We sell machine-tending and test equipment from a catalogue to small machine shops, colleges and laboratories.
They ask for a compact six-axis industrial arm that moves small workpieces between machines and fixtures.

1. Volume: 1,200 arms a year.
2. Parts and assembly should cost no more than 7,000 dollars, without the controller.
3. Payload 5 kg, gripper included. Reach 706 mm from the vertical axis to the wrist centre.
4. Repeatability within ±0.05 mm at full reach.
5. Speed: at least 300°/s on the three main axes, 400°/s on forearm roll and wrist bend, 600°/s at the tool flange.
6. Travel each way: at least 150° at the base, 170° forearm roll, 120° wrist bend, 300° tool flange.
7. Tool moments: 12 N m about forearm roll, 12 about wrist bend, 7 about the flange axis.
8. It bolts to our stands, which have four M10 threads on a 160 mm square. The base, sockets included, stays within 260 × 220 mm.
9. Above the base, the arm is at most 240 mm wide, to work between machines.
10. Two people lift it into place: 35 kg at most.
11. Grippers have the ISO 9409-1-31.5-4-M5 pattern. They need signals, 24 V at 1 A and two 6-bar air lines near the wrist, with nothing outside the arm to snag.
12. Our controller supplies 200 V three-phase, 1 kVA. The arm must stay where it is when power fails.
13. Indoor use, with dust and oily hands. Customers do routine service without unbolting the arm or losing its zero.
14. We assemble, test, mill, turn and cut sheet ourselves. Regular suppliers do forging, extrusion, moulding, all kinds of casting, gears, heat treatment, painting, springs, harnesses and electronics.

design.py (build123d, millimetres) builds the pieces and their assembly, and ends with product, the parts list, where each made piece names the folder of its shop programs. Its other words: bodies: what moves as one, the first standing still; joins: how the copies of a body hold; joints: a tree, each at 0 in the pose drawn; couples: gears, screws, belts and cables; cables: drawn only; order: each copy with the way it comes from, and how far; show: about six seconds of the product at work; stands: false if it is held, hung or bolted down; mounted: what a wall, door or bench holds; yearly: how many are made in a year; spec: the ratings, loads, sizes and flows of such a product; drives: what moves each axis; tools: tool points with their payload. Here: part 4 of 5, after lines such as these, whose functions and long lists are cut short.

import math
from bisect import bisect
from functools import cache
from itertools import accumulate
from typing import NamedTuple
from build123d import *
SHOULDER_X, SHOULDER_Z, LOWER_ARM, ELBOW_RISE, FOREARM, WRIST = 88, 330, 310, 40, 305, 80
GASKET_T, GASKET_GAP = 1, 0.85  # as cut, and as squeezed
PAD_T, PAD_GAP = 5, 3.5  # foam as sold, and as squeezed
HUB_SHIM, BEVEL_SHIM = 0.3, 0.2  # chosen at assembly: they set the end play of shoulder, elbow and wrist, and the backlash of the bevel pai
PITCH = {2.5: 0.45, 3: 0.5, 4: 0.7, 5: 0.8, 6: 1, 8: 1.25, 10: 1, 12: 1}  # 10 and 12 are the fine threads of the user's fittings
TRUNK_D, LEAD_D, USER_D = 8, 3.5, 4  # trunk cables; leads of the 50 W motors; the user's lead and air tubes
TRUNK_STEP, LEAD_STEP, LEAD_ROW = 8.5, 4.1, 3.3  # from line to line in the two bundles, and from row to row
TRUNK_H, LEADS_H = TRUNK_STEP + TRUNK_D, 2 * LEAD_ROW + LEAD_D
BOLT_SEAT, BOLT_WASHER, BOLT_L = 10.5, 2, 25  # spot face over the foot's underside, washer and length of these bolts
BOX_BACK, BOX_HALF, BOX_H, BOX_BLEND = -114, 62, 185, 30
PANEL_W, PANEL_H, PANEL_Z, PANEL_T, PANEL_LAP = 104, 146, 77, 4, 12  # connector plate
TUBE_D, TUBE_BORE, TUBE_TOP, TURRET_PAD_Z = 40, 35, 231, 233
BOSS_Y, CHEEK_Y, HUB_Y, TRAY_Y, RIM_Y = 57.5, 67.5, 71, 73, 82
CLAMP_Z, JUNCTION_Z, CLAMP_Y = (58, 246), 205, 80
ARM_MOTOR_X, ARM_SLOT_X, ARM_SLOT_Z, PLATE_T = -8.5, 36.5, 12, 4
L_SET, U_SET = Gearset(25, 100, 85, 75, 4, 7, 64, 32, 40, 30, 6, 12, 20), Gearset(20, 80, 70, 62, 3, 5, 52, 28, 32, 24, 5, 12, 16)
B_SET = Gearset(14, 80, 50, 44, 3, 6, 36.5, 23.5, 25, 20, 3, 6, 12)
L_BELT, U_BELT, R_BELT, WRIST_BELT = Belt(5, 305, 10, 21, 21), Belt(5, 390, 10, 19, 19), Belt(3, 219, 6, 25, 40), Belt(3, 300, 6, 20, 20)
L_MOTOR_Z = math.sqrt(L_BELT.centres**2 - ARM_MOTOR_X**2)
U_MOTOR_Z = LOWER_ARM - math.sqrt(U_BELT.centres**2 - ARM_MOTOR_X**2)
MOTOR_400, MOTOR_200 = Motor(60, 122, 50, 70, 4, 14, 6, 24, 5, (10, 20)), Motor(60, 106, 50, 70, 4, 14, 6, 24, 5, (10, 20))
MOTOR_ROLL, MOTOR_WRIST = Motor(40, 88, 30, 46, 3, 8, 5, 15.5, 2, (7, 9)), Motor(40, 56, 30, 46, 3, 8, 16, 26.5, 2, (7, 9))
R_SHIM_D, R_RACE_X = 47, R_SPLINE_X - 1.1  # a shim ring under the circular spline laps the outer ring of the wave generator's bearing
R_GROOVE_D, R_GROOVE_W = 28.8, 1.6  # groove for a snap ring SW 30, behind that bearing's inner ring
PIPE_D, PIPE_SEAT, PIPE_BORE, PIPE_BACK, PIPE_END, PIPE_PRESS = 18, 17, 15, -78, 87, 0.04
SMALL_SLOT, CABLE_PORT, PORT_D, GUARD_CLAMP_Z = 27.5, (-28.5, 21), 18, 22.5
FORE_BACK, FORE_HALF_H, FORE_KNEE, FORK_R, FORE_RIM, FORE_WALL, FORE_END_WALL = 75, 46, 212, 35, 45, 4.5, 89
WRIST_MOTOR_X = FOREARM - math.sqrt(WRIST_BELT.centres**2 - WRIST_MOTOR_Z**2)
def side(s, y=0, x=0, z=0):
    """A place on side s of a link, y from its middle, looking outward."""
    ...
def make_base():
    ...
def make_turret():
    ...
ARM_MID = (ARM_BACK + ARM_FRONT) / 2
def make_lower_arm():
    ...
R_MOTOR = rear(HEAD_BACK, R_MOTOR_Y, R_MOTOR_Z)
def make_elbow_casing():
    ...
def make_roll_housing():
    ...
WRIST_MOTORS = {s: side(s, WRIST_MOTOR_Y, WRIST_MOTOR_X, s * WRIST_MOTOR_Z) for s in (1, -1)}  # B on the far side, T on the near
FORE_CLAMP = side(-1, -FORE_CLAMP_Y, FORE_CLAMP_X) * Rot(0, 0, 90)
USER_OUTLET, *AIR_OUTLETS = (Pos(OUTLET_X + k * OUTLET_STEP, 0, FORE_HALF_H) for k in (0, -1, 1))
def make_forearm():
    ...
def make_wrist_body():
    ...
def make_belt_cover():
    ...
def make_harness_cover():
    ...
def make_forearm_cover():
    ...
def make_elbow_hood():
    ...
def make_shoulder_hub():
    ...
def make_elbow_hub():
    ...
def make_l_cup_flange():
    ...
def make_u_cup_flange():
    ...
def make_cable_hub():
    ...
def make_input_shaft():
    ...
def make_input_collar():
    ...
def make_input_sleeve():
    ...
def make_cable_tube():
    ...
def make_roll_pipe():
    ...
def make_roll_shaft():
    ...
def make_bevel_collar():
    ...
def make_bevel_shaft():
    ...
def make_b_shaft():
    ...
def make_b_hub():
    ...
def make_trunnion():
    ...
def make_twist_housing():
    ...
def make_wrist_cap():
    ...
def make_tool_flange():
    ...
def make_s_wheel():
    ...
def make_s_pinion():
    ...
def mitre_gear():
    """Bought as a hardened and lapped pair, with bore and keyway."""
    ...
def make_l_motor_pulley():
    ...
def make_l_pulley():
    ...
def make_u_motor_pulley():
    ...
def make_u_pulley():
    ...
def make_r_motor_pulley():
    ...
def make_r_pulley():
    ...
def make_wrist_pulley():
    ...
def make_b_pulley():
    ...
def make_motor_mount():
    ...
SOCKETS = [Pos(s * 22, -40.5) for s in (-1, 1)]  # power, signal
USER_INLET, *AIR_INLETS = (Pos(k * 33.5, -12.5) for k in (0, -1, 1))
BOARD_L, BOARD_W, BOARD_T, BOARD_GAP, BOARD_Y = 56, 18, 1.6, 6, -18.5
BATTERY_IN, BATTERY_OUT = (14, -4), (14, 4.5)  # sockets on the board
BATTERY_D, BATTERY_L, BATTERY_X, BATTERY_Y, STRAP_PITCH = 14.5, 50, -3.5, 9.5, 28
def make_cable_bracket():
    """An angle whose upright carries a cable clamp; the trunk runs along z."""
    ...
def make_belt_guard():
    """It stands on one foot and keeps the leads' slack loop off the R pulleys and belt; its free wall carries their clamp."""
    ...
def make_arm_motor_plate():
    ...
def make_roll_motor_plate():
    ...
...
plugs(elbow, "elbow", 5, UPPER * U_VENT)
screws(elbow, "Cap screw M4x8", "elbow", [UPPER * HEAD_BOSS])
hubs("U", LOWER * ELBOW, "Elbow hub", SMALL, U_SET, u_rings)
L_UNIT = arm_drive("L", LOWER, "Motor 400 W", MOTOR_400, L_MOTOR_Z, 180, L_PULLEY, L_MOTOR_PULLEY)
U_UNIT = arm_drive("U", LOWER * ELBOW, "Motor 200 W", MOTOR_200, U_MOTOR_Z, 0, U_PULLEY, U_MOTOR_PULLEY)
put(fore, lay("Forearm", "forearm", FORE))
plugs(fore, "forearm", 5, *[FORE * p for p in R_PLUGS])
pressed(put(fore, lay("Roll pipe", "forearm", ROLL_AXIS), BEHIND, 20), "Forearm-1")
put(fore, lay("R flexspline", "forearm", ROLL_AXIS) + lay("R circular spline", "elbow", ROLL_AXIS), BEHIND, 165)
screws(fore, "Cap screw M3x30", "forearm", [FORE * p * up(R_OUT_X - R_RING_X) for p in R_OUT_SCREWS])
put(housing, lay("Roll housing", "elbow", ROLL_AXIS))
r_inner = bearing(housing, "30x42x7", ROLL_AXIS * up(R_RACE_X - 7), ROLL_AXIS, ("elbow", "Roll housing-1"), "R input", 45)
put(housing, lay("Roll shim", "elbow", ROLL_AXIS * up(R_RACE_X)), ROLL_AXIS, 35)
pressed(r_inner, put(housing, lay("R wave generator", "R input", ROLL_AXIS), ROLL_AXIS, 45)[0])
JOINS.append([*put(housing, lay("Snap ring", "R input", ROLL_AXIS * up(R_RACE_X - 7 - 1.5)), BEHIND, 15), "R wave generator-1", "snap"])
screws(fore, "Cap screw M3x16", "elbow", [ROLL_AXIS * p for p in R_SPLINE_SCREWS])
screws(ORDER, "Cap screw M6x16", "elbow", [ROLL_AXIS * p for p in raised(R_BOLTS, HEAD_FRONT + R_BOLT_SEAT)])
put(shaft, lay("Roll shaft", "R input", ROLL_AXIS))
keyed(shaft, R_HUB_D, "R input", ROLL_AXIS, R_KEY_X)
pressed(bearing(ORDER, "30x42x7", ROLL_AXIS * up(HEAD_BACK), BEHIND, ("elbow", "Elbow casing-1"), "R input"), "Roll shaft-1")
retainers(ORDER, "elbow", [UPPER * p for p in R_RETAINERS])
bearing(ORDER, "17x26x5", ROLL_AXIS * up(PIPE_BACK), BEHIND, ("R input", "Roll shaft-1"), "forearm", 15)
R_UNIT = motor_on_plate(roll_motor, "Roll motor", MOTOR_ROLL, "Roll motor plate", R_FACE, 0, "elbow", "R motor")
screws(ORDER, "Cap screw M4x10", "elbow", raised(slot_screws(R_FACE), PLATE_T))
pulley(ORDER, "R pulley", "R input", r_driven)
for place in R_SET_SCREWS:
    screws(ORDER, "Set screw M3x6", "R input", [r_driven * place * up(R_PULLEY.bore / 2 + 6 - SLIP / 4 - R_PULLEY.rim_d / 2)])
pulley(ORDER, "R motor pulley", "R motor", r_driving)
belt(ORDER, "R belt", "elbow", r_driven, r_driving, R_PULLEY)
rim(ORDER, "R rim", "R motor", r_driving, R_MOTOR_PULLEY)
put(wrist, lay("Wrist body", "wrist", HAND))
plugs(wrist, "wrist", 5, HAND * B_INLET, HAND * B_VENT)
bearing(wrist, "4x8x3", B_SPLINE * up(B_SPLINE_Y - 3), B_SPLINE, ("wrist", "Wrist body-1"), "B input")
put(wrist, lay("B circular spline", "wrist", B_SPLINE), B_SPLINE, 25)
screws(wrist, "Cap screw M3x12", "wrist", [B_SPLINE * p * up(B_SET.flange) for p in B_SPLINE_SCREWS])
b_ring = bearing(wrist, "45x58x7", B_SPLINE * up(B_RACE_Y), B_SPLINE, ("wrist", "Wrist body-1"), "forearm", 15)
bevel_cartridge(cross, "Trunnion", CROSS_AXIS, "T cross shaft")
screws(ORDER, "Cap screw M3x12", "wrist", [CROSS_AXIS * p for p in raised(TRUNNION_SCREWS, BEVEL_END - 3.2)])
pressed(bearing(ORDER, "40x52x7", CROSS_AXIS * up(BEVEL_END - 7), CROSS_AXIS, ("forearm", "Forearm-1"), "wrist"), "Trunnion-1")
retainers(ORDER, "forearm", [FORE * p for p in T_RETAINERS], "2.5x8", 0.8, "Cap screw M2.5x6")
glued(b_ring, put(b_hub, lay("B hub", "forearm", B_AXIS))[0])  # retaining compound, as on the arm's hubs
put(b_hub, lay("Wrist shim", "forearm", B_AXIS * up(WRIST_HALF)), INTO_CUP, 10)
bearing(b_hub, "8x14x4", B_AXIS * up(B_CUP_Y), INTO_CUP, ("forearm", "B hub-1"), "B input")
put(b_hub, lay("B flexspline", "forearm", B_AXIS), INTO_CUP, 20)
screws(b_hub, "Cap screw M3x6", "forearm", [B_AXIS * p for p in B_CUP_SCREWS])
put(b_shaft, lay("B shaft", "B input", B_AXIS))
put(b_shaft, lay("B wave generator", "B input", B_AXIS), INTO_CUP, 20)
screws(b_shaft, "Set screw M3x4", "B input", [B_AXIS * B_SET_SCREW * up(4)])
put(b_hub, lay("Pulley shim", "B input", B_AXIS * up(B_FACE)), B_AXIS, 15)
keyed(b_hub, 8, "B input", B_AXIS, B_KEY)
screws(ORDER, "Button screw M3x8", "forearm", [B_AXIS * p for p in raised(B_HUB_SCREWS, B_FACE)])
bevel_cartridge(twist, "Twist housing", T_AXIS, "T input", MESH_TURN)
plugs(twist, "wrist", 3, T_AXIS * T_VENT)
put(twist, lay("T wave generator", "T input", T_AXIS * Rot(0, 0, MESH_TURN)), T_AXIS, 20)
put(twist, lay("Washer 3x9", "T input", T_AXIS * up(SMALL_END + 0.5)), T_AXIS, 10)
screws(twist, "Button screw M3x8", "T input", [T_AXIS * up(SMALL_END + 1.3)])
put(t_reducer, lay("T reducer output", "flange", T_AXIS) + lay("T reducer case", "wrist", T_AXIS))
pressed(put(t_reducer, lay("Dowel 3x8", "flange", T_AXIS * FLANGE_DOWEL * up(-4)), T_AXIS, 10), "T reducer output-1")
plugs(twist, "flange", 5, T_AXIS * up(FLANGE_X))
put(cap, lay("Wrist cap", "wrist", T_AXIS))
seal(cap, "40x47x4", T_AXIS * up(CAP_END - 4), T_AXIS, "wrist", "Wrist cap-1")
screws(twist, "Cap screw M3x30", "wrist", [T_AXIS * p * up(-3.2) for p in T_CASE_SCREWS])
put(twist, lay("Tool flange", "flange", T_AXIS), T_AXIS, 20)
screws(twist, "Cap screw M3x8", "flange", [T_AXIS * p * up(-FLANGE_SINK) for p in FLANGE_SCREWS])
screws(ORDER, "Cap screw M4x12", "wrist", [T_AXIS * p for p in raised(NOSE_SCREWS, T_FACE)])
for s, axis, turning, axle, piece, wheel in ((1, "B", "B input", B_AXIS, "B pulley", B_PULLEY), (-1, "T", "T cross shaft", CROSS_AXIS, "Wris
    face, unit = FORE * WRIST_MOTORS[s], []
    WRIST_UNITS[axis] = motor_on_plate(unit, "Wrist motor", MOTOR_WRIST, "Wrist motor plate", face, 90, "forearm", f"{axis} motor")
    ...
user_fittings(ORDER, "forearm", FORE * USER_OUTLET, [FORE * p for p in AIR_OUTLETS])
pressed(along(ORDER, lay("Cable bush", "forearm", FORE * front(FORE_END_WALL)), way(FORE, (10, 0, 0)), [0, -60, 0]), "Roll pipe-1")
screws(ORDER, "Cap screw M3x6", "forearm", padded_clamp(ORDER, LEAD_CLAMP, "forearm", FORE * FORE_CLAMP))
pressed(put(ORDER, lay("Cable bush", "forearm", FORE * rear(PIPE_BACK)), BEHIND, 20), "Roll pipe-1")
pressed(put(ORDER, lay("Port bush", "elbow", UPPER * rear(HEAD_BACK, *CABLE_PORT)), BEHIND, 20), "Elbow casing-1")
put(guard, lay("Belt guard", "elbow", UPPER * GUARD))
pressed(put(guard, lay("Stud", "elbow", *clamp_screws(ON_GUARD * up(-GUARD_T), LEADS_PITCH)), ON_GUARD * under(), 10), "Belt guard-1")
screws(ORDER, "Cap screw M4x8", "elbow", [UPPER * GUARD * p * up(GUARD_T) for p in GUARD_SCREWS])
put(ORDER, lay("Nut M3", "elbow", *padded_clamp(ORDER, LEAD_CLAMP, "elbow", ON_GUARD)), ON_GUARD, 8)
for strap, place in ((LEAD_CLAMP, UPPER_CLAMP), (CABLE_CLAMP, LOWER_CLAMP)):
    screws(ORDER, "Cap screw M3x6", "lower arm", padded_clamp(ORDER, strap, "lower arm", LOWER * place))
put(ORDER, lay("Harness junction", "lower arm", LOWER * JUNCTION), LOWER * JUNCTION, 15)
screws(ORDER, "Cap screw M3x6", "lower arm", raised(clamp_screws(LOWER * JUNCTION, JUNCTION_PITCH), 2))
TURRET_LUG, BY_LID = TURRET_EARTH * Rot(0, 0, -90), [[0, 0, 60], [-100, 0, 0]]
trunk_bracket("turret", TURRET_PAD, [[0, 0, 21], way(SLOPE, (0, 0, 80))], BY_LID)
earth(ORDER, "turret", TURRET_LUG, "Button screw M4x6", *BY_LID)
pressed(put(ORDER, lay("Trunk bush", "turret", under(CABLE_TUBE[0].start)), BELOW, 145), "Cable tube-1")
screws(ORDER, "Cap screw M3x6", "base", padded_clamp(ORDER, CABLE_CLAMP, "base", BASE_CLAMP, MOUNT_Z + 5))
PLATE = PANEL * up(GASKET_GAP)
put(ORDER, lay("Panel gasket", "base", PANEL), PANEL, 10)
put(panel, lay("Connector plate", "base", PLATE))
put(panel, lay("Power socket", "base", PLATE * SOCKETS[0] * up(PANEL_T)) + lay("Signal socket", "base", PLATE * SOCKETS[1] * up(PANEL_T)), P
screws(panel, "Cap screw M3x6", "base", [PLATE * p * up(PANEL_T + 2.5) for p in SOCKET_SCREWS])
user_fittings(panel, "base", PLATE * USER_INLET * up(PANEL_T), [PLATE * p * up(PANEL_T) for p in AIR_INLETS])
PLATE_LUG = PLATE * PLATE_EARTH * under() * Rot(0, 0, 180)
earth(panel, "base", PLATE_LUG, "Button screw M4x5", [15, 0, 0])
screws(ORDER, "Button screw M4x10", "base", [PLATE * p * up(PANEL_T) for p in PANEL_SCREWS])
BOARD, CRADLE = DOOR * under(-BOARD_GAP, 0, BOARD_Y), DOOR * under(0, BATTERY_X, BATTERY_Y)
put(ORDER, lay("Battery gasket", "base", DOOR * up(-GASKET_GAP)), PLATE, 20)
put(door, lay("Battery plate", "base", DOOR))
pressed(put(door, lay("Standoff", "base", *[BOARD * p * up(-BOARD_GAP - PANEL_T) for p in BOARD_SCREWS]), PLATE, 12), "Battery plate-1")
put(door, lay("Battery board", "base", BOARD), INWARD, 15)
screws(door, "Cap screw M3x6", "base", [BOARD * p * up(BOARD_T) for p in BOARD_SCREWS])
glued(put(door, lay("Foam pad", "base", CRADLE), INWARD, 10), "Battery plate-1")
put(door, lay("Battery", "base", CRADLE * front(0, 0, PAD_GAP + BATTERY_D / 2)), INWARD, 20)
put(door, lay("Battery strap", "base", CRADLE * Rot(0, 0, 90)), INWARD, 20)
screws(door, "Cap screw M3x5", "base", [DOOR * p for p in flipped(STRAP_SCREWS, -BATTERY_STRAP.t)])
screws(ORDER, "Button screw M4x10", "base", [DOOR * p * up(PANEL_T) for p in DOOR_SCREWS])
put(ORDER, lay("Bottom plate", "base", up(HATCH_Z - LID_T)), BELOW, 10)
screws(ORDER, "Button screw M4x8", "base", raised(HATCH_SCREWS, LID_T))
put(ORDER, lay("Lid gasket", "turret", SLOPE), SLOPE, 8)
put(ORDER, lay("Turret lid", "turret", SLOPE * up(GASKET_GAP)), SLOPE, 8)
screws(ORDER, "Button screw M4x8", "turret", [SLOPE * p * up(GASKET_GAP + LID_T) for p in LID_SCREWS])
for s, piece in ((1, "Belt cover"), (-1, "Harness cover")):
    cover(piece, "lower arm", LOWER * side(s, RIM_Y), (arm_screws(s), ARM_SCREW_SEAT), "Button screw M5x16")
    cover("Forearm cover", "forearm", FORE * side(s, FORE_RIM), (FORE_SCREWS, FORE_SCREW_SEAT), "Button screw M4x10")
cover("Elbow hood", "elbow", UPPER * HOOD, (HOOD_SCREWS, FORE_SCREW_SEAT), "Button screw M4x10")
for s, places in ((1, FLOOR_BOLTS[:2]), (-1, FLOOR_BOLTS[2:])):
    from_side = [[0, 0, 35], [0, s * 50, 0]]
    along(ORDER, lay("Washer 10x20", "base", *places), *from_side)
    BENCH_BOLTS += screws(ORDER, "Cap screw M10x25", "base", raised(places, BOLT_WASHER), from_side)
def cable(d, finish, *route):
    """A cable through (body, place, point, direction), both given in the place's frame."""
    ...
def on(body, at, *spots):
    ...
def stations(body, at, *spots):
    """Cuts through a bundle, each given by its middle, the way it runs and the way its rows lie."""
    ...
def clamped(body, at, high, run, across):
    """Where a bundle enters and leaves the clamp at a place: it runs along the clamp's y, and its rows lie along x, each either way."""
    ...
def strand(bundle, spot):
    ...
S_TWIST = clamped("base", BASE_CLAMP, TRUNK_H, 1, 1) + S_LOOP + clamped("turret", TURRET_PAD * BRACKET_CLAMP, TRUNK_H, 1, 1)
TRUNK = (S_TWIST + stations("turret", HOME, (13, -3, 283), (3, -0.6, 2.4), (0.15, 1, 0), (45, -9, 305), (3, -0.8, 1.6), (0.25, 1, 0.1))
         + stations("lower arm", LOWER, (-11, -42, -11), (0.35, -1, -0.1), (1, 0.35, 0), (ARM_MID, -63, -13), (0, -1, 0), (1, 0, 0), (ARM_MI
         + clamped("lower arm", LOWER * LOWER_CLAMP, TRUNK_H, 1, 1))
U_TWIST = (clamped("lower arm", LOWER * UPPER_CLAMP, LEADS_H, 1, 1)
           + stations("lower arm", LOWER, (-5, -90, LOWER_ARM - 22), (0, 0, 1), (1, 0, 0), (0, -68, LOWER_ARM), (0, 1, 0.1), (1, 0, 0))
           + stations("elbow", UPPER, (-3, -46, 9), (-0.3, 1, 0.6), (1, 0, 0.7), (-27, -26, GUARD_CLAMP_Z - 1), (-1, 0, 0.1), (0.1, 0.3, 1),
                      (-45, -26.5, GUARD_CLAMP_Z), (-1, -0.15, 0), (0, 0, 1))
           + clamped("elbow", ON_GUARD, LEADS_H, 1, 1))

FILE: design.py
R_LOOP = stations("elbow", UPPER, (-93.5, -15, 27), (-0.3, 5, 0.4), (0.4, -0.4, 5), (-93, 3, 4.5), (-0.4, -1.7, -5), (-0.6, 4.7, -1.5),
                  (-90.5, 12.5, -19.5), (1.5, 5, -2), (-1.5, 2.2, 4.3), (-84.5, 33, 4.5), (-1.5, -2.3, 5), (-1.5, -4.2, -2.3),
                  (-92.5, 16, 26), (-1.3, -5, 4.7), (-1, -3.2, -3.7))
R_TWIST = (R_LOOP + stations("elbow", UPPER, (PIPE_BACK + 1, 0, ELBOW_RISE), (1, 0, 0), (0, -4, -3), (0, 0, ELBOW_RISE), (1, 0, 0), (0, -1, -2))
           + stations("forearm", FORE, (PIPE_END - 3, 0, 0), (1, 0, 0), (0, 0, -1))
           + clamped("forearm", FORE * FORE_CLAMP, LEADS_H, -1, -1))
SOCKET_Y, SOCKET_Z, SHELL_X = SOCKETS[1].position.X, PANEL_Z + SOCKETS[1].position.Y, BOX_BACK - GASKET_GAP - PANEL_T + 20
PLUG_Y, PLUG_Z = [-CLAMP_Y - z - PLUG_H / 2 for z in (2, 2.5 + PLUG_H)], [JUNCTION_Z + end for end in PLUG_ENDS]


def from_socket(e, rise, *more):
    """From the power (e = 1) or the signal socket (-1) along the side of the S motor."""
    return on("base", HOME, (SHELL_X, e * (SOCKET_Y + 11.5), SOCKET_Z + rise), (1, e * 0.3, 0), *more)


def from_fitting(at, reach, *more):
    return on("base", PLATE * at, (0, 0, PANEL_T - reach), (0, 0, -1)) + on("base", HOME, *more)


def in_trunk(i, j, bundle=TRUNK):
    return strand(bundle, (i * TRUNK_STEP / 2, j * TRUNK_STEP / 2))


def in_leads(i, row, bundle):
    return strand(bundle, (i * LEAD_STEP, row * LEAD_ROW))


def to_junction(x, level):
    return on("lower arm", LOWER, (ARM_MID + x, PLUG_Y[1], 115), (0, 0, 1), (ARM_MID + x, PLUG_Y[level], PLUG_Z[0]), (0, 0, 1))


def from_junction(x, level, end=1):
    return on("lower arm", LOWER, (ARM_MID + x, PLUG_Y[level], PLUG_Z[end]), (0, 0, 1 if end else -1))


def to_arm_motor(motor, z, turn, k, before, aside=0):
    """Into the bridge, to a socket on the tail of the L or U motor; before: how far below it the bend begins, and aside: how far beside it."""
    end = (side(1, TRAY_Y, ARM_MOTOR_X, z) * Rot(0, 0, turn) * Pos(motor_socket(motor, k) - Vector(0, 0, motor.plug[1] / 2))).position
    x, y = end.X + aside, -CLAMP_Y - TRUNK_D / 2
    return on("lower arm", LOWER, (x, y, end.Z - before), (0, 0, before), (x, y + abs(before), end.Z), (0, 1, 0), tuple(end), (0, 1, 0))


def s_lead(e):
    end = (s_motor * Pos(motor_socket(MOTOR_400, -e))).position
    return on("base", HOME, (SHELL_X, e * (SOCKET_Y + 2), SOCKET_Z - 12.5), (1, e * 0.3, 0), (-77, e * 33, 24), (5, e * 2.3, 0), (end.X, e * 11, end.Z), (0, -e, 0))


def roll_lead(k, *bow):
    """With the other leads through the guard's clamp, which takes the pull and twist of U; then back beside the belt, through the notch and along the motor,
    to an angled plug that is put on before the motor goes in."""
    end = (R_MOTOR * Pos(angle_plug(MOTOR_ROLL, -k))).position
    return from_junction(-13, k < 0) + in_leads(-1.45, k, U_TWIST) + on("elbow", UPPER, *bow, tuple(end), (1, 0, 0))


def wrist_lead(s, k):
    """Through the elbow, round behind the guard, along the roll pipe and on to a socket of the B (s = 1) or T motor."""
    end = (WRIST_MOTORS[s] * Rot(0, 0, 90) * Pos(motor_socket(MOTOR_WRIST, k) + Vector(0, 5, 0))).position
    return from_junction(2 * s - 7 if k < 0 else 3 * s - 4, k < 0) + in_leads(k * s / 2, -s, U_TWIST + R_TWIST) + on("forearm", FORE, tuple(end), (1, 0, 0))


def user_line(i, outlet, reach):
    """Up the trunk, past the junction, through elbow and roll pipe to its outlet on the forearm."""
    x = ARM_MID + {-1: -19, 0: 18, 1: 22.5}[i]
    past = on("lower arm", LOWER, *[v for z in (PLUG_Z[0] - 15, PLUG_Z[1]) for v in ((x, -CLAMP_Y - 8, z), (0, 0, 1))])
    lead_out = on("lower arm", LOWER, (ARM_MID, -CLAMP_Y - 8, 108), (0, 0, 1)) * (i == 0)
    return in_trunk(2 * i, 0) + lead_out + past + in_leads(i, 0, U_TWIST + R_TWIST) + on("forearm", FORE, (outlet.position.X, 0, FORE_HALF_H - reach), (0, 0, 1))


def brake_lead(s):
    x = WRIST_MOTOR_X - MOTOR_WRIST.square / 2
    start = (WRIST_MOTORS[s] * Rot(0, 0, 90) * Pos(motor_socket(MOTOR_WRIST, -1) + Vector(0, 5, 3.2))).position
    return on("forearm", FORE, tuple(start), (-1, 0, 0), (x - 11, -s * 4, s * 9), (0, s, -s * 0.2), (x - 11, s * 22, s * 8), (0, s, 0), (x + 2, s * 34, s * 10), (1, 0, s * 0.3))


# Supply, all from the controller in its own cabinet (1 kVA), which holds the fuses, and whose stop button and guard door cut the amplifiers and let the brakes close:
#   motor power   200 V three-phase from six servo amplifiers, through the power socket: S and L 2.8 A (8.5 A peak) and U 1.9 A (5.8) on its 13 A pins,
#                 R, B and T 0.6 A (1.7) on its 7.5 A pins
#   power cables  S, L and U have one each, unbroken from the socket to the motor: 4 x 0.75 mm2, and 2 x 0.2 for the brake. A fourth, of 18 x 0.2 mm2,
#                 runs to the junction in the lower arm, and a lead of 6 x 0.2 from there to each of R, B and T
#   earth         1.5 mm2 from the power socket to a screw of its own in the base, the connector plate and the turret; a core in each motor's power cable earths its link
#   brakes        24 V, 0.3 A each, from the controller's brake outputs, in the motors' power cables; the B and T brakes by a lead from their motor's socket
#   encoders      5 V, 0.15 A each, and a serial pair each to the amplifiers, through the signal socket; a trunk of 20 cores runs to the junction for all but S
#   back-up       3.6 V, under 1 mA, from the battery by the board's diodes and 100 ohms to the signal socket, and on to the six encoders
#   tool          12 cores for 24 V, 1 A, and two air tubes for 6 bar, from the connector plate to the top of the forearm; the lead is plugged behind both its sockets
POWER, SIGNAL, EARTH, BACK_UP, AIR = "black rubber", "grey rubber", "green rubber", "red rubber", "blue plastic"
CABLES = [
    cable(TRUNK_D, POWER, *from_socket(1, 8.5, (-59, 41.5, 71.5), (3.2, 0.2, 5), (-41.5, 41.5, 99.5), (3.3, 0, 5)), *in_trunk(-1, 1),
          *to_arm_motor(MOTOR_200, U_MOTOR_Z, 0, -1, 27)),
    cable(TRUNK_D, POWER, *from_socket(1, 0, (-57.5, 48, 64), (2.8, 0.8, 5), (-40, 51, 97), (2.9, 0.2, 5)), *in_trunk(1, 1), *to_arm_motor(MOTOR_400, L_MOTOR_Z, 180, -1, 27)),
    cable(TRUNK_D, POWER, *from_socket(1, -8.5, (-53, 48, 55), (3.2, 1, 5), (-35, 52.5, 88.5), (2.8, 0.3, 5)), *in_trunk(1, -1), *to_junction(6, 1)),
    cable(TRUNK_D, SIGNAL, *from_socket(-1, 0, (-53, -41, 44.5), (5, 0.3, 2.1), (-24, -10, 82.5), (-0.4, 5, 3.8), (-26, 11, 97.5), (-0.2, 5, 3.4)), *in_trunk(-1, -1),
          *to_junction(-6, 0)),
    cable(7, POWER, *s_lead(1)), cable(4, SIGNAL, *s_lead(-1)),
    cable(4, SIGNAL, *from_junction(-13, 0, 0), *to_arm_motor(MOTOR_400, L_MOTOR_Z, 180, 1, -16, -7)),
    cable(4, SIGNAL, *from_junction(4, 0, 0), *to_arm_motor(MOTOR_200, U_MOTOR_Z, 0, 1, -16)),
    cable(LEAD_D, POWER, *roll_lead(-1, (-93, -32.5, 9.5), (-2.9, -0.8, -5), (-73.5, -37.5, -5.5), (5, 1.6, 4.2),
                                    (-57.5, -31, 5.5), (5, 1.1, 1.4), (-30.5, -19.5, 10), (5, 3.2, 0.2))),
    cable(LEAD_D, SIGNAL, *roll_lead(1, (-93.5, -28, 9.5), (-3.9, -1.3, -5), (-71, -34, -7), (5, 1.6, 4.6),
                                     (-56, -28, 3), (5, 2.2, 2), (-27.5, -18.5, 6), (5, 1.1, -0.2))),
    *[cable(LEAD_D, finish, *wrist_lead(s, k)) for s in (1, -1) for finish, k in ((POWER, -1), (SIGNAL, 1))],
    cable(USER_D, SIGNAL, *from_fitting(USER_INLET, USER_IN, (-95, -20.5, 69), (0, -5, 1), (-71.5, -49.5, 74), (5, -1.3, 0.6), (-26.5, -21, 93), (1.1, 5, 3.2),
                                        (-28, 24.5, 111.5), (0, 5, -0.4), (-14, 45, 115.5), (5, 2, 4.2)), *user_line(0, USER_OUTLET, USER_IN)),
    cable(USER_D, AIR, *from_fitting(AIR_INLETS[0], UNION_IN, (-70.5, 43.5, 78), (5, 2.5, 3.7), (-36.5, 57.5, 105.5), (5, 0.9, 3.2)), *user_line(1, AIR_OUTLETS[1], UNION_IN)),
    cable(USER_D, AIR, *from_fitting(AIR_INLETS[1], UNION_IN, (-47, -38, 79), (5, 1, 3.2), (-24, -6, 107.5), (0.3, 5, 2), (-22, 14.5, 115), (0.9, 5, 1.6)),
          *user_line(-1, AIR_OUTLETS[0], UNION_IN)),
    cable(2.5, POWER, *brake_lead(1)), cable(2.5, POWER, *brake_lead(-1)),
    cable(2, BACK_UP, *on("base", CRADLE, (BATTERY_L / 2, 0, PAD_GAP + BATTERY_D / 2), (1, 0, 0)),
          *on("base", HOME, (-99, -28.5, 110), (5, 1.7, -3.6), (-97, -18, 95), (-5, 4, -4.2)), *on("base", BOARD, (*BATTERY_IN, BOARD_T), (0, 0, -1))),
    # its service loop lets the battery plate come 100 out
    cable(2, BACK_UP, *on("base", BOARD, (*BATTERY_OUT, BOARD_T), (0, 0, 1)),
          *on("base", HOME, (-93.5, -28, 94), (2.3, -4.5, 5), (-86.5, -39.5, 112.5), (2.4, -2, 5), (-55.5, -47.5, 102), (-1.6, 0.7, -5), (-79, -44.5, 80.5), (-5, 0.5, -2.7),
              (SHELL_X - 4, -SOCKET_Y - 11, SOCKET_Z + 13.5), (0, 1, -2))),
    # its slack lets the sockets' shells come out of the window
    cable(3, EARTH, *on("base", HOME, (SHELL_X - 4, SOCKET_Y + 11, SOCKET_Z + 13.5), (0, 1, 1), (-91.5, 48.5, 67), (5, 2.1, 3.4), (-73, 51, 78), (5, -0.3, 3.5),
                        (-63, 46, 100.5), (-1.4, -1.7, 5)), *on("base", BASE_LUG, (TERMINAL_X, 0, TERMINAL_H), (0, 0, -1))),
    cable(3, EARTH, *on("base", PLATE_LUG, (TERMINAL_X, 0, TERMINAL_H), (0, 0, 1)),
          *on("base", HOME, (-96, 21, 61.5), (3.1, -2.9, -5), (SHELL_X, SOCKET_Y - 8, SOCKET_Z + 11), (-2, -1, -3))),
    cable(3, EARTH, *on("base", HOME, (SHELL_X, SOCKET_Y + 5, SOCKET_Z + 15), (5, 4, 3), (-70, 36, 81.5), (3.7, 0, 5), (-43.5, 35, 109.5), (5, 0, 3.7),
                        (-16, 35.5, 123.5), (5, 0, 1.6)), *in_trunk(-2.2, 1.6, S_TWIST),
          *on("turret", HOME, (-24, -8, 272), (-1, 0, 0)), *on("turret", TURRET_LUG, (TERMINAL_X, 0, TERMINAL_H), (0, 0, -1))),
]

if __name__ == "__main__":
    assembly = Compound(children=[
        *[at * make_base() for at in PLACES["Base"]],  # Base
        *[at * make_turret() for at in PLACES["Turret"]],  # Turret
        *[at * make_cable_tube() for at in PLACES["Cable tube"]],  # Cable tube
        *[at * make_s_wheel() for at in PLACES["S wheel"]],  # S wheel
        *[at * make_motor_mount() for at in PLACES["Motor mount"]],  # Motor mount
        *[at * make_s_pinion() for at in PLACES["S pinion"]],  # S pinion
        *[at * make_lower_arm() for at in PLACES["Lower arm"]],  # Lower arm
        *[at * make_shoulder_hub() for at in PLACES["Shoulder hub"]],  # Shoulder hub
        *[at * make_input_sleeve() for at in PLACES["Input sleeve"]],  # Input sleeve
        *[at * make_input_collar() for at in PLACES["Input collar"]],  # Input collar
        *[at * make_input_shaft() for at in PLACES["Input shaft"]],  # Input shaft
        *[at * make_cable_hub() for at in PLACES["Cable hub"]],  # Cable hub
        *[at * make_elbow_casing() for at in PLACES["Elbow casing"]],  # Elbow casing
        *[at * make_elbow_hub() for at in PLACES["Elbow hub"]],  # Elbow hub
        *[at * make_arm_motor_plate() for at in PLACES["Arm motor plate"]],  # Arm motor plate
        *[at * make_l_pulley() for at in PLACES["L pulley"]],  # L pulley
        *[at * make_l_motor_pulley() for at in PLACES["L motor pulley"]],  # L motor pulley
        *[at * make_l_rim() for at in PLACES["L rim"]],  # L rim
        *[at * make_u_pulley() for at in PLACES["U pulley"]],  # U pulley
        *[at * make_u_motor_pulley() for at in PLACES["U motor pulley"]],  # U motor pulley
        *[at * make_u_rim() for at in PLACES["U rim"]],  # U rim
        *[at * make_forearm() for at in PLACES["Forearm"]],  # Forearm
        *[at * make_roll_pipe() for at in PLACES["Roll pipe"]],  # Roll pipe
        *[at * make_roll_housing() for at in PLACES["Roll housing"]],  # Roll housing
        *[at * make_roll_shaft() for at in PLACES["Roll shaft"]],  # Roll shaft
        *[at * make_roll_motor_plate() for at in PLACES["Roll motor plate"]],  # Roll motor plate
        *[at * make_r_pulley() for at in PLACES["R pulley"]],  # R pulley
        *[at * make_r_motor_pulley() for at in PLACES["R motor pulley"]],  # R motor pulley
        *[at * make_r_rim() for at in PLACES["R rim"]],  # R rim
        *[at * make_wrist_body() for at in PLACES["Wrist body"]],  # Wrist body
        *[at * make_trunnion() for at in PLACES["Trunnion"]],  # Trunnion
        *[at * make_bevel_collar() for at in PLACES["Bevel collar"]],  # Bevel collar
        *[at * make_bevel_shaft() for at in PLACES["Bevel shaft"]],  # Bevel shaft
        *[at * make_b_hub() for at in PLACES["B hub"]],  # B hub
        *[at * make_b_shaft() for at in PLACES["B shaft"]],  # B shaft
        *[at * make_b_pulley() for at in PLACES["B pulley"]],  # B pulley
        *[at * make_twist_housing() for at in PLACES["Twist housing"]],  # Twist housing
        *[at * make_wrist_cap() for at in PLACES["Wrist cap"]],  # Wrist cap
        *[at * make_tool_flange() for at in PLACES["Tool flange"]],  # Tool flange
        *[at * make_wrist_motor_plate() for at in PLACES["Wrist motor plate"]],  # Wrist motor plate
        *[at * make_wrist_pulley() for at in PLACES["Wrist pulley"]],  # Wrist pulley
        *[at * make_wrist_rim() for at in PLACES["Wrist rim"]],  # Wrist rim
        *[at * make_cable_clamp() for at in PLACES["Cable clamp"]],  # Cable clamp
        *[at * make_lead_clamp() for at in PLACES["Lead clamp"]],  # Lead clamp
        *[at * make_cable_bracket() for at in PLACES["Cable bracket"]],  # Cable bracket
        *[at * make_belt_guard() for at in PLACES["Belt guard"]],  # Belt guard
        *[at * make_panel_gasket() for at in PLACES["Panel gasket"]],  # Panel gasket
        *[at * make_connector_plate() for at in PLACES["Connector plate"]],  # Connector plate
        *[at * make_battery_board() for at in PLACES["Battery board"]],  # Battery board
        *[at * make_battery_strap() for at in PLACES["Battery strap"]],  # Battery strap
        *[at * make_bottom_plate() for at in PLACES["Bottom plate"]],  # Bottom plate
        *[at * make_lid_gasket() for at in PLACES["Lid gasket"]],  # Lid gasket
        *[at * make_turret_lid() for at in PLACES["Turret lid"]],  # Turret lid
        *[at * make_belt_cover() for at in PLACES["Belt cover"]],  # Belt cover
        *[at * make_forearm_cover() for at in PLACES["Forearm cover"]],  # Forearm cover
        *[at * make_harness_cover() for at in PLACES["Harness cover"]],  # Harness cover
        *[at * make_elbow_hood() for at in PLACES["Elbow hood"]],  # Elbow hood
        *[at * make_l_cup_flange() for at in PLACES["L cup flange"]],  # L cup flange
        *[at * make_u_cup_flange() for at in PLACES["U cup flange"]],  # U cup flange
        *[at * make_battery_plate() for at in PLACES["Battery plate"]],  # Battery plate
        *[at * make_battery_gasket() for at in PLACES["Battery gasket"]],  # Battery gasket
        *[at * earth_lug() for at in PLACES["Earth lug"]],  # Earth lug
        *[at * s_flexspline() for at in PLACES["S flexspline"]],  # S flexspline
        *[at * s_spline() for at in PLACES["S circular spline"]],  # S circular spline
        *[at * s_wave_generator() for at in PLACES["S wave generator"]],  # S wave generator
        *[at * circular_spline(L_SET) for at in PLACES["L circular spline"]],  # L circular spline
        *[at * motor_case(MOTOR_400) for at in PLACES["Motor 400 W case"]],  # Motor 400 W case
        *[at * motor_rotor(MOTOR_400) for at in PLACES["Motor 400 W rotor"]],  # Motor 400 W rotor
        *[at * washer(4.3, 20, 1.25) for at in PLACES["Washer 4x20"]],  # Washer 4x20
        *[at * washer(4.3, 12, 1) for at in PLACES["Washer 4x12"]],  # Washer 4x12
        *[at * flexspline(L_SET) for at in PLACES["L flexspline"]],  # L flexspline
        *[at * key(10) for at in PLACES["Key 3x10"]],  # Key 3x10
        *[at * wave_generator(L_SET) for at in PLACES["L wave generator"]],  # L wave generator
        *[at * washer(65.1, 74, HUB_SHIM) for at in PLACES["Hub shim"]],  # Hub shim
        *[at * circular_spline(U_SET) for at in PLACES["U circular spline"]],  # U circular spline
        *[at * flexspline(U_SET) for at in PLACES["U flexspline"]],  # U flexspline
        *[at * wave_generator(U_SET) for at in PLACES["U wave generator"]],  # U wave generator
        *[at * timing_belt(L_BELT) for at in PLACES["L belt"]],  # L belt
        *[at * motor_case(MOTOR_200) for at in PLACES["Motor 200 W case"]],  # Motor 200 W case
        *[at * motor_rotor(MOTOR_200) for at in PLACES["Motor 200 W rotor"]],  # Motor 200 W rotor
        *[at * timing_belt(U_BELT) for at in PLACES["U belt"]],  # U belt
        *[at * cable_bush(PIPE_BORE) for at in PLACES["Cable bush"]],  # Cable bush
        *[at * cable_bush(PORT_D) for at in PLACES["Port bush"]],  # Port bush
        *[at * cable_bush(TUBE_BORE) for at in PLACES["Trunk bush"]],  # Trunk bush
        *[at * washer(37.1, R_SHIM_D, 1) for at in PLACES["Roll shim"]],  # Roll shim
        *[at * snap_ring(R_GROOVE_D, 33.4, 1.5) for at in PLACES["Snap ring"]],  # Snap ring
        *[at * r_flexspline() for at in PLACES["R flexspline"]],  # R flexspline
        *[at * r_spline() for at in PLACES["R circular spline"]],  # R circular spline
        *[at * r_wave_generator() for at in PLACES["R wave generator"]],  # R wave generator
        *[at * motor_case(MOTOR_ROLL) for at in PLACES["Roll motor case"]],  # Roll motor case
        *[at * motor_rotor(MOTOR_ROLL) for at in PLACES["Roll motor rotor"]],  # Roll motor rotor
        *[at * timing_belt(R_BELT) for at in PLACES["R belt"]],  # R belt
        *[at * b_spline() for at in PLACES["B circular spline"]],  # B circular spline
        *[at * b_flexspline() for at in PLACES["B flexspline"]],  # B flexspline
        *[at * b_wave_generator() for at in PLACES["B wave generator"]],  # B wave generator
        *[at * washer(45.1, 47.9, HUB_SHIM) for at in PLACES["Wrist shim"]],  # Wrist shim
        *[at * washer(8.1, 9.8, 0.5) for at in PLACES["Pulley shim"]],  # Pulley shim
        *[at * washer(2.7, 8, 0.8) for at in PLACES["Washer 2.5x8"]],  # Washer 2.5x8
        *[at * mitre_gear() for at in PLACES["Mitre gear"]],  # Mitre gear
        *[at * washer(10.1, 12, BEVEL_SHIM) for at in PLACES["Bevel shim"]],  # Bevel shim
        *[at * key(8) for at in PLACES["Key 2x8"]],  # Key 2x8
        *[at * t_wave_generator() for at in PLACES["T wave generator"]],  # T wave generator
        *[at * washer(3.2, 9, 0.8) for at in PLACES["Washer 3x9"]],  # Washer 3x9
        *[at * t_case() for at in PLACES["T reducer case"]],  # T reducer case
        *[at * t_output() for at in PLACES["T reducer output"]],  # T reducer output
        *[at * motor_case(MOTOR_WRIST) for at in PLACES["Wrist motor case"]],  # Wrist motor case
        *[at * motor_rotor(MOTOR_WRIST) for at in PLACES["Wrist motor rotor"]],  # Wrist motor rotor
        *[at * brake_body() for at in PLACES["Brake body"]],  # Brake body
        *[at * brake_disc() for at in PLACES["Brake disc"]],  # Brake disc
        *[at * timing_belt(WRIST_BELT) for at in PLACES["Wrist belt"]],  # Wrist belt
        *[at * foam_pad(24) for at in PLACES["Foam pad"]],  # Foam pad
        *[at * foam_pad(19) for at in PLACES["Cable pad"]],  # Cable pad
        *[at * foam_pad(13) for at in PLACES["Lead pad"]],  # Lead pad
        *[at * dowel(3, 8) for at in PLACES["Stud"]],  # Stud
        *[at * nut(3, 5.5, 2.4) for at in PLACES["Nut M3"]],  # Nut M3
        *[at * user_socket() for at in PLACES["User socket"]],  # User socket
        *[at * air_union() for at in PLACES["Air union"]],  # Air union
        *[at * washer(10.5, 20, BOLT_WASHER) for at in PLACES["Washer 10x20"]],  # Washer 10x20
        *[at * junction() for at in PLACES["Harness junction"]],  # Harness junction
        *[at * washer(3, 4.2, 10) for at in PLACES["Standoff"]],  # Standoff
        *[at * receptacle() for at in PLACES["Power socket"]],  # Power socket
        *[at * receptacle() for at in PLACES["Signal socket"]],  # Signal socket
        *[at * battery() for at in PLACES["Battery"]],  # Battery
        *[at * bearing_ring(50, 65, 7, False) for at in PLACES["Bearing 50x65x7 outer"]],  # Bearing 50x65x7 outer
        *[at * bearing_ring(50, 65, 7, True) for at in PLACES["Bearing 50x65x7 inner"]],  # Bearing 50x65x7 inner
        *[at * bearing_ring(80, 110, 16, False) for at in PLACES["Bearing 80x110x16 outer"]],  # Bearing 80x110x16 outer
        *[at * bearing_ring(80, 110, 16, True) for at in PLACES["Bearing 80x110x16 inner"]],  # Bearing 80x110x16 inner
        *[at * bearing_ring(65, 90, 13, False) for at in PLACES["Bearing 65x90x13 outer"]],  # Bearing 65x90x13 outer
        *[at * bearing_ring(65, 90, 13, True) for at in PLACES["Bearing 65x90x13 inner"]],  # Bearing 65x90x13 inner
        *[at * bearing_ring(55, 72, 9, False) for at in PLACES["Bearing 55x72x9 outer"]],  # Bearing 55x72x9 outer
        *[at * bearing_ring(55, 72, 9, True) for at in PLACES["Bearing 55x72x9 inner"]],  # Bearing 55x72x9 inner
        *[at * bearing_ring(10, 26, 8, False) for at in PLACES["Bearing 10x26x8 outer"]],  # Bearing 10x26x8 outer
        *[at * bearing_ring(10, 26, 8, True) for at in PLACES["Bearing 10x26x8 inner"]],  # Bearing 10x26x8 inner
        *[at * bearing_ring(30, 42, 7, False) for at in PLACES["Bearing 30x42x7 outer"]],  # Bearing 30x42x7 outer
        *[at * bearing_ring(30, 42, 7, True) for at in PLACES["Bearing 30x42x7 inner"]],  # Bearing 30x42x7 inner
        *[at * bearing_ring(40, 52, 7, False) for at in PLACES["Bearing 40x52x7 outer"]],  # Bearing 40x52x7 outer
        *[at * bearing_ring(40, 52, 7, True) for at in PLACES["Bearing 40x52x7 inner"]],  # Bearing 40x52x7 inner
        *[at * bearing_ring(10, 19, 5, False) for at in PLACES["Bearing 10x19x5 outer"]],  # Bearing 10x19x5 outer
        *[at * bearing_ring(10, 19, 5, True) for at in PLACES["Bearing 10x19x5 inner"]],  # Bearing 10x19x5 inner
        *[at * bearing_ring(17, 26, 5, False) for at in PLACES["Bearing 17x26x5 outer"]],  # Bearing 17x26x5 outer
        *[at * bearing_ring(17, 26, 5, True) for at in PLACES["Bearing 17x26x5 inner"]],  # Bearing 17x26x5 inner
        *[at * bearing_ring(45, 58, 7, False) for at in PLACES["Bearing 45x58x7 outer"]],  # Bearing 45x58x7 outer
        *[at * bearing_ring(45, 58, 7, True) for at in PLACES["Bearing 45x58x7 inner"]],  # Bearing 45x58x7 inner
        *[at * flanged_ring() for at in PLACES["Bearing 8x14x4 outer"]],  # Bearing 8x14x4 outer
        *[at * bearing_ring(8, 14, 4, True) for at in PLACES["Bearing 8x14x4 inner"]],  # Bearing 8x14x4 inner
        *[at * bearing_ring(4, 8, 3, False) for at in PLACES["Bearing 4x8x3 outer"]],  # Bearing 4x8x3 outer
        *[at * bearing_ring(4, 8, 3, True) for at in PLACES["Bearing 4x8x3 inner"]],  # Bearing 4x8x3 inner
        *[at * button_screw(3, 8) for at in PLACES["Button screw M3x8"]],  # Button screw M3x8
        *[at * button_screw(4, 10) for at in PLACES["Button screw M4x10"]],  # Button screw M4x10
        *[at * button_screw(4, 5) for at in PLACES["Button screw M4x5"]],  # Button screw M4x5
        *[at * button_screw(4, 6) for at in PLACES["Button screw M4x6"]],  # Button screw M4x6
        *[at * button_screw(4, 8) for at in PLACES["Button screw M4x8"]],  # Button screw M4x8
        *[at * button_screw(5, 16) for at in PLACES["Button screw M5x16"]],  # Button screw M5x16
        *[at * cap_screw(2.5, 12) for at in PLACES["Cap screw M2.5x12"]],  # Cap screw M2.5x12
        *[at * cap_screw(2.5, 6) for at in PLACES["Cap screw M2.5x6"]],  # Cap screw M2.5x6
        *[at * cap_screw(3, 10) for at in PLACES["Cap screw M3x10"]],  # Cap screw M3x10
        *[at * cap_screw(3, 12) for at in PLACES["Cap screw M3x12"]],  # Cap screw M3x12
        *[at * cap_screw(3, 16) for at in PLACES["Cap screw M3x16"]],  # Cap screw M3x16
        *[at * cap_screw(3, 30) for at in PLACES["Cap screw M3x30"]],  # Cap screw M3x30
        *[at * cap_screw(3, 5) for at in PLACES["Cap screw M3x5"]],  # Cap screw M3x5
        *[at * cap_screw(3, 6) for at in PLACES["Cap screw M3x6"]],  # Cap screw M3x6
        *[at * cap_screw(3, 8) for at in PLACES["Cap screw M3x8"]],  # Cap screw M3x8
        *[at * cap_screw(4, 10) for at in PLACES["Cap screw M4x10"]],  # Cap screw M4x10
        *[at * cap_screw(4, 12) for at in PLACES["Cap screw M4x12"]],  # Cap screw M4x12
        *[at * cap_screw(4, 14) for at in PLACES["Cap screw M4x14"]],  # Cap screw M4x14
        *[at * cap_screw(4, 25) for at in PLACES["Cap screw M4x25"]],  # Cap screw M4x25
        *[at * cap_screw(4, 8) for at in PLACES["Cap screw M4x8"]],  # Cap screw M4x8
        *[at * cap_screw(5, 12) for at in PLACES["Cap screw M5x12"]],  # Cap screw M5x12
        *[at * cap_screw(5, 20) for at in PLACES["Cap screw M5x20"]],  # Cap screw M5x20
        *[at * cap_screw(5, 25) for at in PLACES["Cap screw M5x25"]],  # Cap screw M5x25
        *[at * cap_screw(5, 40) for at in PLACES["Cap screw M5x40"]],  # Cap screw M5x40
        *[at * cap_screw(6, 12) for at in PLACES["Cap screw M6x12"]],  # Cap screw M6x12
        *[at * cap_screw(6, 16) for at in PLACES["Cap screw M6x16"]],  # Cap screw M6x16
        *[at * cap_screw(8, 10) for at in PLACES["Cap screw M8x10"]],  # Cap screw M8x10
        *[at * cap_screw(8, 12) for at in PLACES["Cap screw M8x12"]],  # Cap screw M8x12
        *[at * cap_screw(8, 16) for at in PLACES["Cap screw M8x16"]],  # Cap screw M8x16
        *[at * cap_screw(10, BOLT_L) for at in PLACES["Cap screw M10x25"]],  # Cap screw M10x25
        *[at * dowel(5, 16) for at in PLACES["Dowel 5x16"]],  # Dowel 5x16
        *[at * relieved_pin(5, 16) for at in PLACES["Relieved pin"]],  # Relieved pin
        *[at * dowel(3, 8) for at in PLACES["Dowel 3x8"]],  # Dowel 3x8
        *[at * set_screw(3, 3) for at in PLACES["Plug M3x3"]],  # Plug M3x3
        *[at * set_screw(5, 5) for at in PLACES["Plug M5x5"]],  # Plug M5x5
        *[at * set_screw(6, 6) for at in PLACES["Plug M6x6"]],  # Plug M6x6
        *[at * lip_seal(25, 35, 6) for at in PLACES["Seal 25x35x6"]],  # Seal 25x35x6
        *[at * lip_seal(40, 47, 4) for at in PLACES["Seal 40x47x4"]],  # Seal 40x47x4
        *[at * lip_seal(40, 52, 8) for at in PLACES["Seal 40x52x8"]],  # Seal 40x52x8
        *[at * lip_seal(75, 100, 7) for at in PLACES["Seal 75x100x7"]],  # Seal 75x100x7
        *[at * lip_seal(90, 110, 7) for at in PLACES["Seal 90x110x7"]],  # Seal 90x110x7
        *[at * set_screw(3, 4) for at in PLACES["Set screw M3x4"]],  # Set screw M3x4
        *[at * set_screw(3, 6) for at in PLACES["Set screw M3x6"]],  # Set screw M3x6
    ])

WHITE, ALU, BLACK, ZINC = "#f2f2f0 paint", "aluminium", "blackened steel", "zinc steel"
CAST, BAR, SHEET, RESIN = "aluminium A356", "aluminium 6061-T6", "steel DC01", "PC-ABS"
MADE = {
    (CAST, WHITE): ["Base", "Turret", "Lower arm", "Elbow casing", "Roll housing", "Forearm", "Wrist body"],
    (RESIN, "#f2f2f0 plastic"): ["Belt cover", "Harness cover", "Forearm cover", "Elbow hood"],
    (BAR, WHITE): ["Twist housing"],
    (BAR, ALU): ["Motor mount", "Shoulder hub", "Elbow hub", "Cable hub", "Trunnion", "Cable tube", "L motor pulley", "L pulley", "U motor pulley", "U pulley",
                 "R motor pulley", "R pulley", "Wrist pulley", "B pulley"],
    ("steel C45", BLACK): ["Input shaft", "Roll shaft", "Input collar", "Input sleeve", "Bevel collar", "Bevel shaft", "B shaft", "B hub", "L cup flange", "U cup flange"],
    ("alloy steel 42CrMo4", "steel"): ["S wheel", "S pinion"],
    ("stainless steel 304", "stainless steel"): ["Roll pipe"],
    ("stainless steel 303", "chrome"): ["Wrist cap"],
    ("steel C45", "dark grey steel"): ["Tool flange"],
    ("mild steel S235", ZINC): ["Arm motor plate", "Roll motor plate", "Wrist motor plate"],
    (SHEET, ZINC): ["L rim", "U rim", "R rim", "Wrist rim", "Cable clamp", "Lead clamp", "Cable bracket", "Belt guard", "Battery strap"],
    ("aluminium 5052-H32", WHITE): ["Turret lid", "Bottom plate", "Connector plate", "Battery plate"],
    ("rubber NBR", "black rubber"): ["Lid gasket", "Panel gasket", "Battery gasket"],
    ("FR4", "green plastic"): ["Battery board"],
}
STANDARD = {"Cap screw": "ISO4762", "Button screw": "ISO7380", "Set screw": "ISO4026", "Plug": "ISO4026", "Dowel": "ISO2338", "Nut": "ISO4032"}


def threads(*features):
    return [{"male": False, "d": h.m, "pitch": PITCH[h.m], "from": point(at), "to": point(at, 0, 0, -h.thread)} for h in features for at in h.at]


def unit(name, grams, finish="steel", *tapped_holes, material="steel"):
    return {"bought": name, "grams": grams, "finish": finish, "material": material, **({"threads": threads(*tapped_holes)} if tapped_holes else {})}


def fitting(name, grams, m, reach):
    """A nickel-plated fitting that is screwed into a wall."""
    return {**unit(name, grams, "chrome", material="brass"), "threads": [{"male": True, "d": m, "pitch": PITCH[m], "from": [0, 0, 0], "to": [0, 0, -reach]}]}


def motor_unit(piece, name, motor, grams):
    return {f"{piece} case": unit(name, grams * 4 // 5, "black paint"), f"{piece} rotor": unit(name, grams // 5, "steel", end_thread(motor))}


def bearing_unit(size, name, grams):
    return {f"Bearing {size} outer": unit(name, round(grams * 0.65, 1)), f"Bearing {size} inner": unit(name, round(grams * 0.35, 1))}


S_REDUCER = "strain wave reducer, size 32, 1:50, hollow, with cross-roller bearing"
L_REDUCER, U_REDUCER, B_REDUCER = (f"strain wave reducer set, size {g.size}, 1:{g.ratio}, cup type" for g in (L_SET, U_SET, B_SET))
R_REDUCER = "strain wave reducer, size 17, 1:50, hollow, with cross-roller bearing"
T_REDUCER = "strain wave reducer, size 17, 1:50, flat type, with cross-roller bearing"
BRAKE = "spring-applied brake 0.32 N m, 24 V 7 W"
BOUGHT = {
    **motor_unit("Motor 400 W", "AC servomotor 200 V 400 W, 1.27 N m, with 24 V brake and absolute encoder", MOTOR_400, 1600),
    **motor_unit("Motor 200 W", "AC servomotor 200 V 200 W, 0.64 N m, with 24 V brake and absolute encoder", MOTOR_200, 1300),
    **motor_unit("Roll motor", "AC servomotor 200 V 50 W, 0.16 N m, with 24 V brake and absolute encoder", MOTOR_ROLL, 550),
    **motor_unit("Wrist motor", "AC servomotor 200 V 50 W, 0.16 N m, 6500 rpm at most, with absolute encoder", MOTOR_WRIST, 300),
    "Brake body": unit(BRAKE, 70, BLACK), "Brake disc": unit(BRAKE, 10),
    "S circular spline": unit(S_REDUCER, 1100, "steel", S_SPLINE_THREADS), "S flexspline": unit(S_REDUCER, 1250),
    "S wave generator": unit(S_REDUCER, 550, "steel", S_WAVE_THREADS),
    "L circular spline": unit(L_REDUCER, 140), "L flexspline": unit(L_REDUCER, 70), "L wave generator": unit(L_REDUCER, 210),
    "U circular spline": unit(U_REDUCER, 85), "U flexspline": unit(U_REDUCER, 50), "U wave generator": unit(U_REDUCER, 145),
    "R circular spline": unit(R_REDUCER, 180, "steel", R_SPLINE_THREADS), "R flexspline": unit(R_REDUCER, 290), "R wave generator": unit(R_REDUCER, 100),
    "B circular spline": unit(B_REDUCER, 42), "B flexspline": unit(B_REDUCER, 18), "B wave generator": unit(B_REDUCER, 40, "steel", B_WAVE_THREAD),

    "T reducer case": unit(T_REDUCER, 240, "chrome"), "T reducer output": unit(T_REDUCER, 130, "steel", T_OUT_THREADS, T_INLET),
    "T wave generator": unit(T_REDUCER, 75),
    "Mitre gear": unit("mitre gear, module 1, 20 teeth, bore 8 with keyway, hardened and lapped in pairs", 9),
    # The bearings that close a grease room or lie in the dry have rubber seals (2RS); on the R and T inputs, which 50 W motors turn, these don't touch (2RZ)
    # Those of the S and R inputs are thin, fast and pressed in, and have the larger radial clearance (C3)
    **{name: entry for size, code, grams in (("80x110x16", "6916", 380), ("65x90x13", "6913-2RS", 210), ("55x72x9", "6811-2RS C3", 83), ("50x65x7", "6810-2RS C3", 52),
                                             ("45x58x7", "6809-2RS", 40), ("40x52x7", "6808-2RS", 33), ("30x42x7", "6806-2RZ C3", 26), ("17x26x5", "6803-2RZ C3", 8),
                                             ("10x26x8", "6000-2RS", 19), ("10x19x5", "6800-2RZ", 5), ("8x14x4", "MF148-2RS, flanged", 2.4), ("4x8x3", "MR84-2Z", 0.6))
       for name, entry in bearing_unit(size, f"ball bearing {code}", grams).items()},
    **{f"Seal {size}": unit(f"lip seal {size}", grams, "black rubber", material="rubber FKM" if size == "25x35x6" else "rubber NBR")
       for size, grams in (("90x110x7", 35), ("75x100x7", 38), ("40x52x8", 12), ("25x35x6", 6), ("40x47x4", 4))},
    **{piece: unit(f"timing belt HTD {b.length}-{b.pitch}M-{b.width}", grams, "black rubber", material="rubber CR")
       for piece, b, grams in (("L belt", L_BELT, 12), ("U belt", U_BELT, 15), ("R belt", R_BELT, 3), ("Wrist belt", WRIST_BELT, 4))},
    "Key 3x10": unit("parallel key DIN 6885 A 3x3x10", 0.7), "Key 2x8": unit("parallel key DIN 6885 A 2x2x8", 0.2),
    "Washer 4x12": unit("large washer ISO 7093 M4", 0.8, ZINC), "Washer 3x9": unit("large washer ISO 7093 M3", 0.3, ZINC),
    "Washer 2.5x8": unit("large washer DIN 9021 M2.5", 0.3, ZINC), "Washer 4x20": unit("mudguard washer 4.3x20x1.25", 3, ZINC),
    "Washer 10x20": {"bought": "ISO7089 M10", "finish": BLACK},
    "Hub shim": unit("shim ring 65x74x0.3", 2.3), "Bevel shim": unit("shim ring 10x12x0.2", 0.05),
    "Wrist shim": unit("shim ring 45x48x0.3", 0.5), "Pulley shim": unit("shim ring 8x10x0.5", 0.1),
    "Roll shim": unit("shim ring DIN 988 37x47x1", 5), "Relieved pin": unit("diamond locating pin 5x16, hardened", 2),
    "Snap ring": {**unit("snap ring SW 30 for shafts, a circlip without lugs, 28.8x33.4x1.5", 2.6, BLACK, material="spring steel"), "flexible": True},
    **{piece: unit(f"slit rubber grommet sleeve for a {hole} mm hole", grams, "black rubber", material="rubber CR")
       for piece, hole, grams in (("Cable bush", PIPE_BORE, 0.8), ("Port bush", PORT_D, 0.8), ("Trunk bush", TUBE_BORE, 2))},
    **{piece: unit(f"self-adhesive foam pad {length}x10x5", 0.2, "black foam", material="foam") for piece, length in (("Foam pad", 24), ("Cable pad", 19), ("Lead pad", 13))},
    "Earth lug": unit("angled ring terminal M4 with locking teeth, 1.5 mm2", 1, "brass", material="brass"),
    "Standoff": {"bought": "STANDOFF M3x10"}, "Stud": {"bought": "STUD M3x8"},
    "User socket": fitting("round M12 panel socket, 12 poles, 30 V 1.5 A a pin, thread M12x1", 12, 12, USER_IN),
    "Air union": fitting("push-in bulkhead union for 4 mm tube, thread M10x1", 8, 10, UNION_IN),
    "Power socket": unit("round power connector MIL-DTL-26482 22-41, key N, 600 V, 14 pins of 13 A and 27 of 7.5 A", 55, ALU, material="aluminium"),
    "Signal socket": unit("round signal connector MIL-DTL-26482 22-41, key W, shielded", 55, ALU, material="aluminium"),
    "Harness junction": unit("two keyed 20-pole connector pairs of 3 mm pitch, 250 V 5 A a pin, in a holder", 25, "white plastic", material="PA6"),
    "Battery": unit("lithium battery pack 3.6 V 2 Ah, primary, with lead and keyed plug", 18, "purple plastic"),
    **{piece: {"bought": f"{STANDARD[kind]} {size}", "finish": ZINC if kind == "Button screw" else BLACK}
       for piece in PLACES for kind, _, size in [piece.rpartition(" ")] if kind in STANDARD},
}


def hinge(name, parent, body, at, span=None):
    return {"name": name, "type": "hinge", "on": parent, "moves": body, "at": point(BENCH * at), "axis": way(at), **({"range": span} if span else {})}


def spinning(body, parent, at):
    return hinge(body, parent, body, at)


def reduced(shaft, joint, ratio, *between):
    return {"follows": shaft, "drive": joint, "ratio": ratio, "between": list(between), "unit": True}


def belted(motor, shaft, driving, driven, band):
    return {"follows": motor, "drive": shaft, "between": [driving, driven], "belt": band}
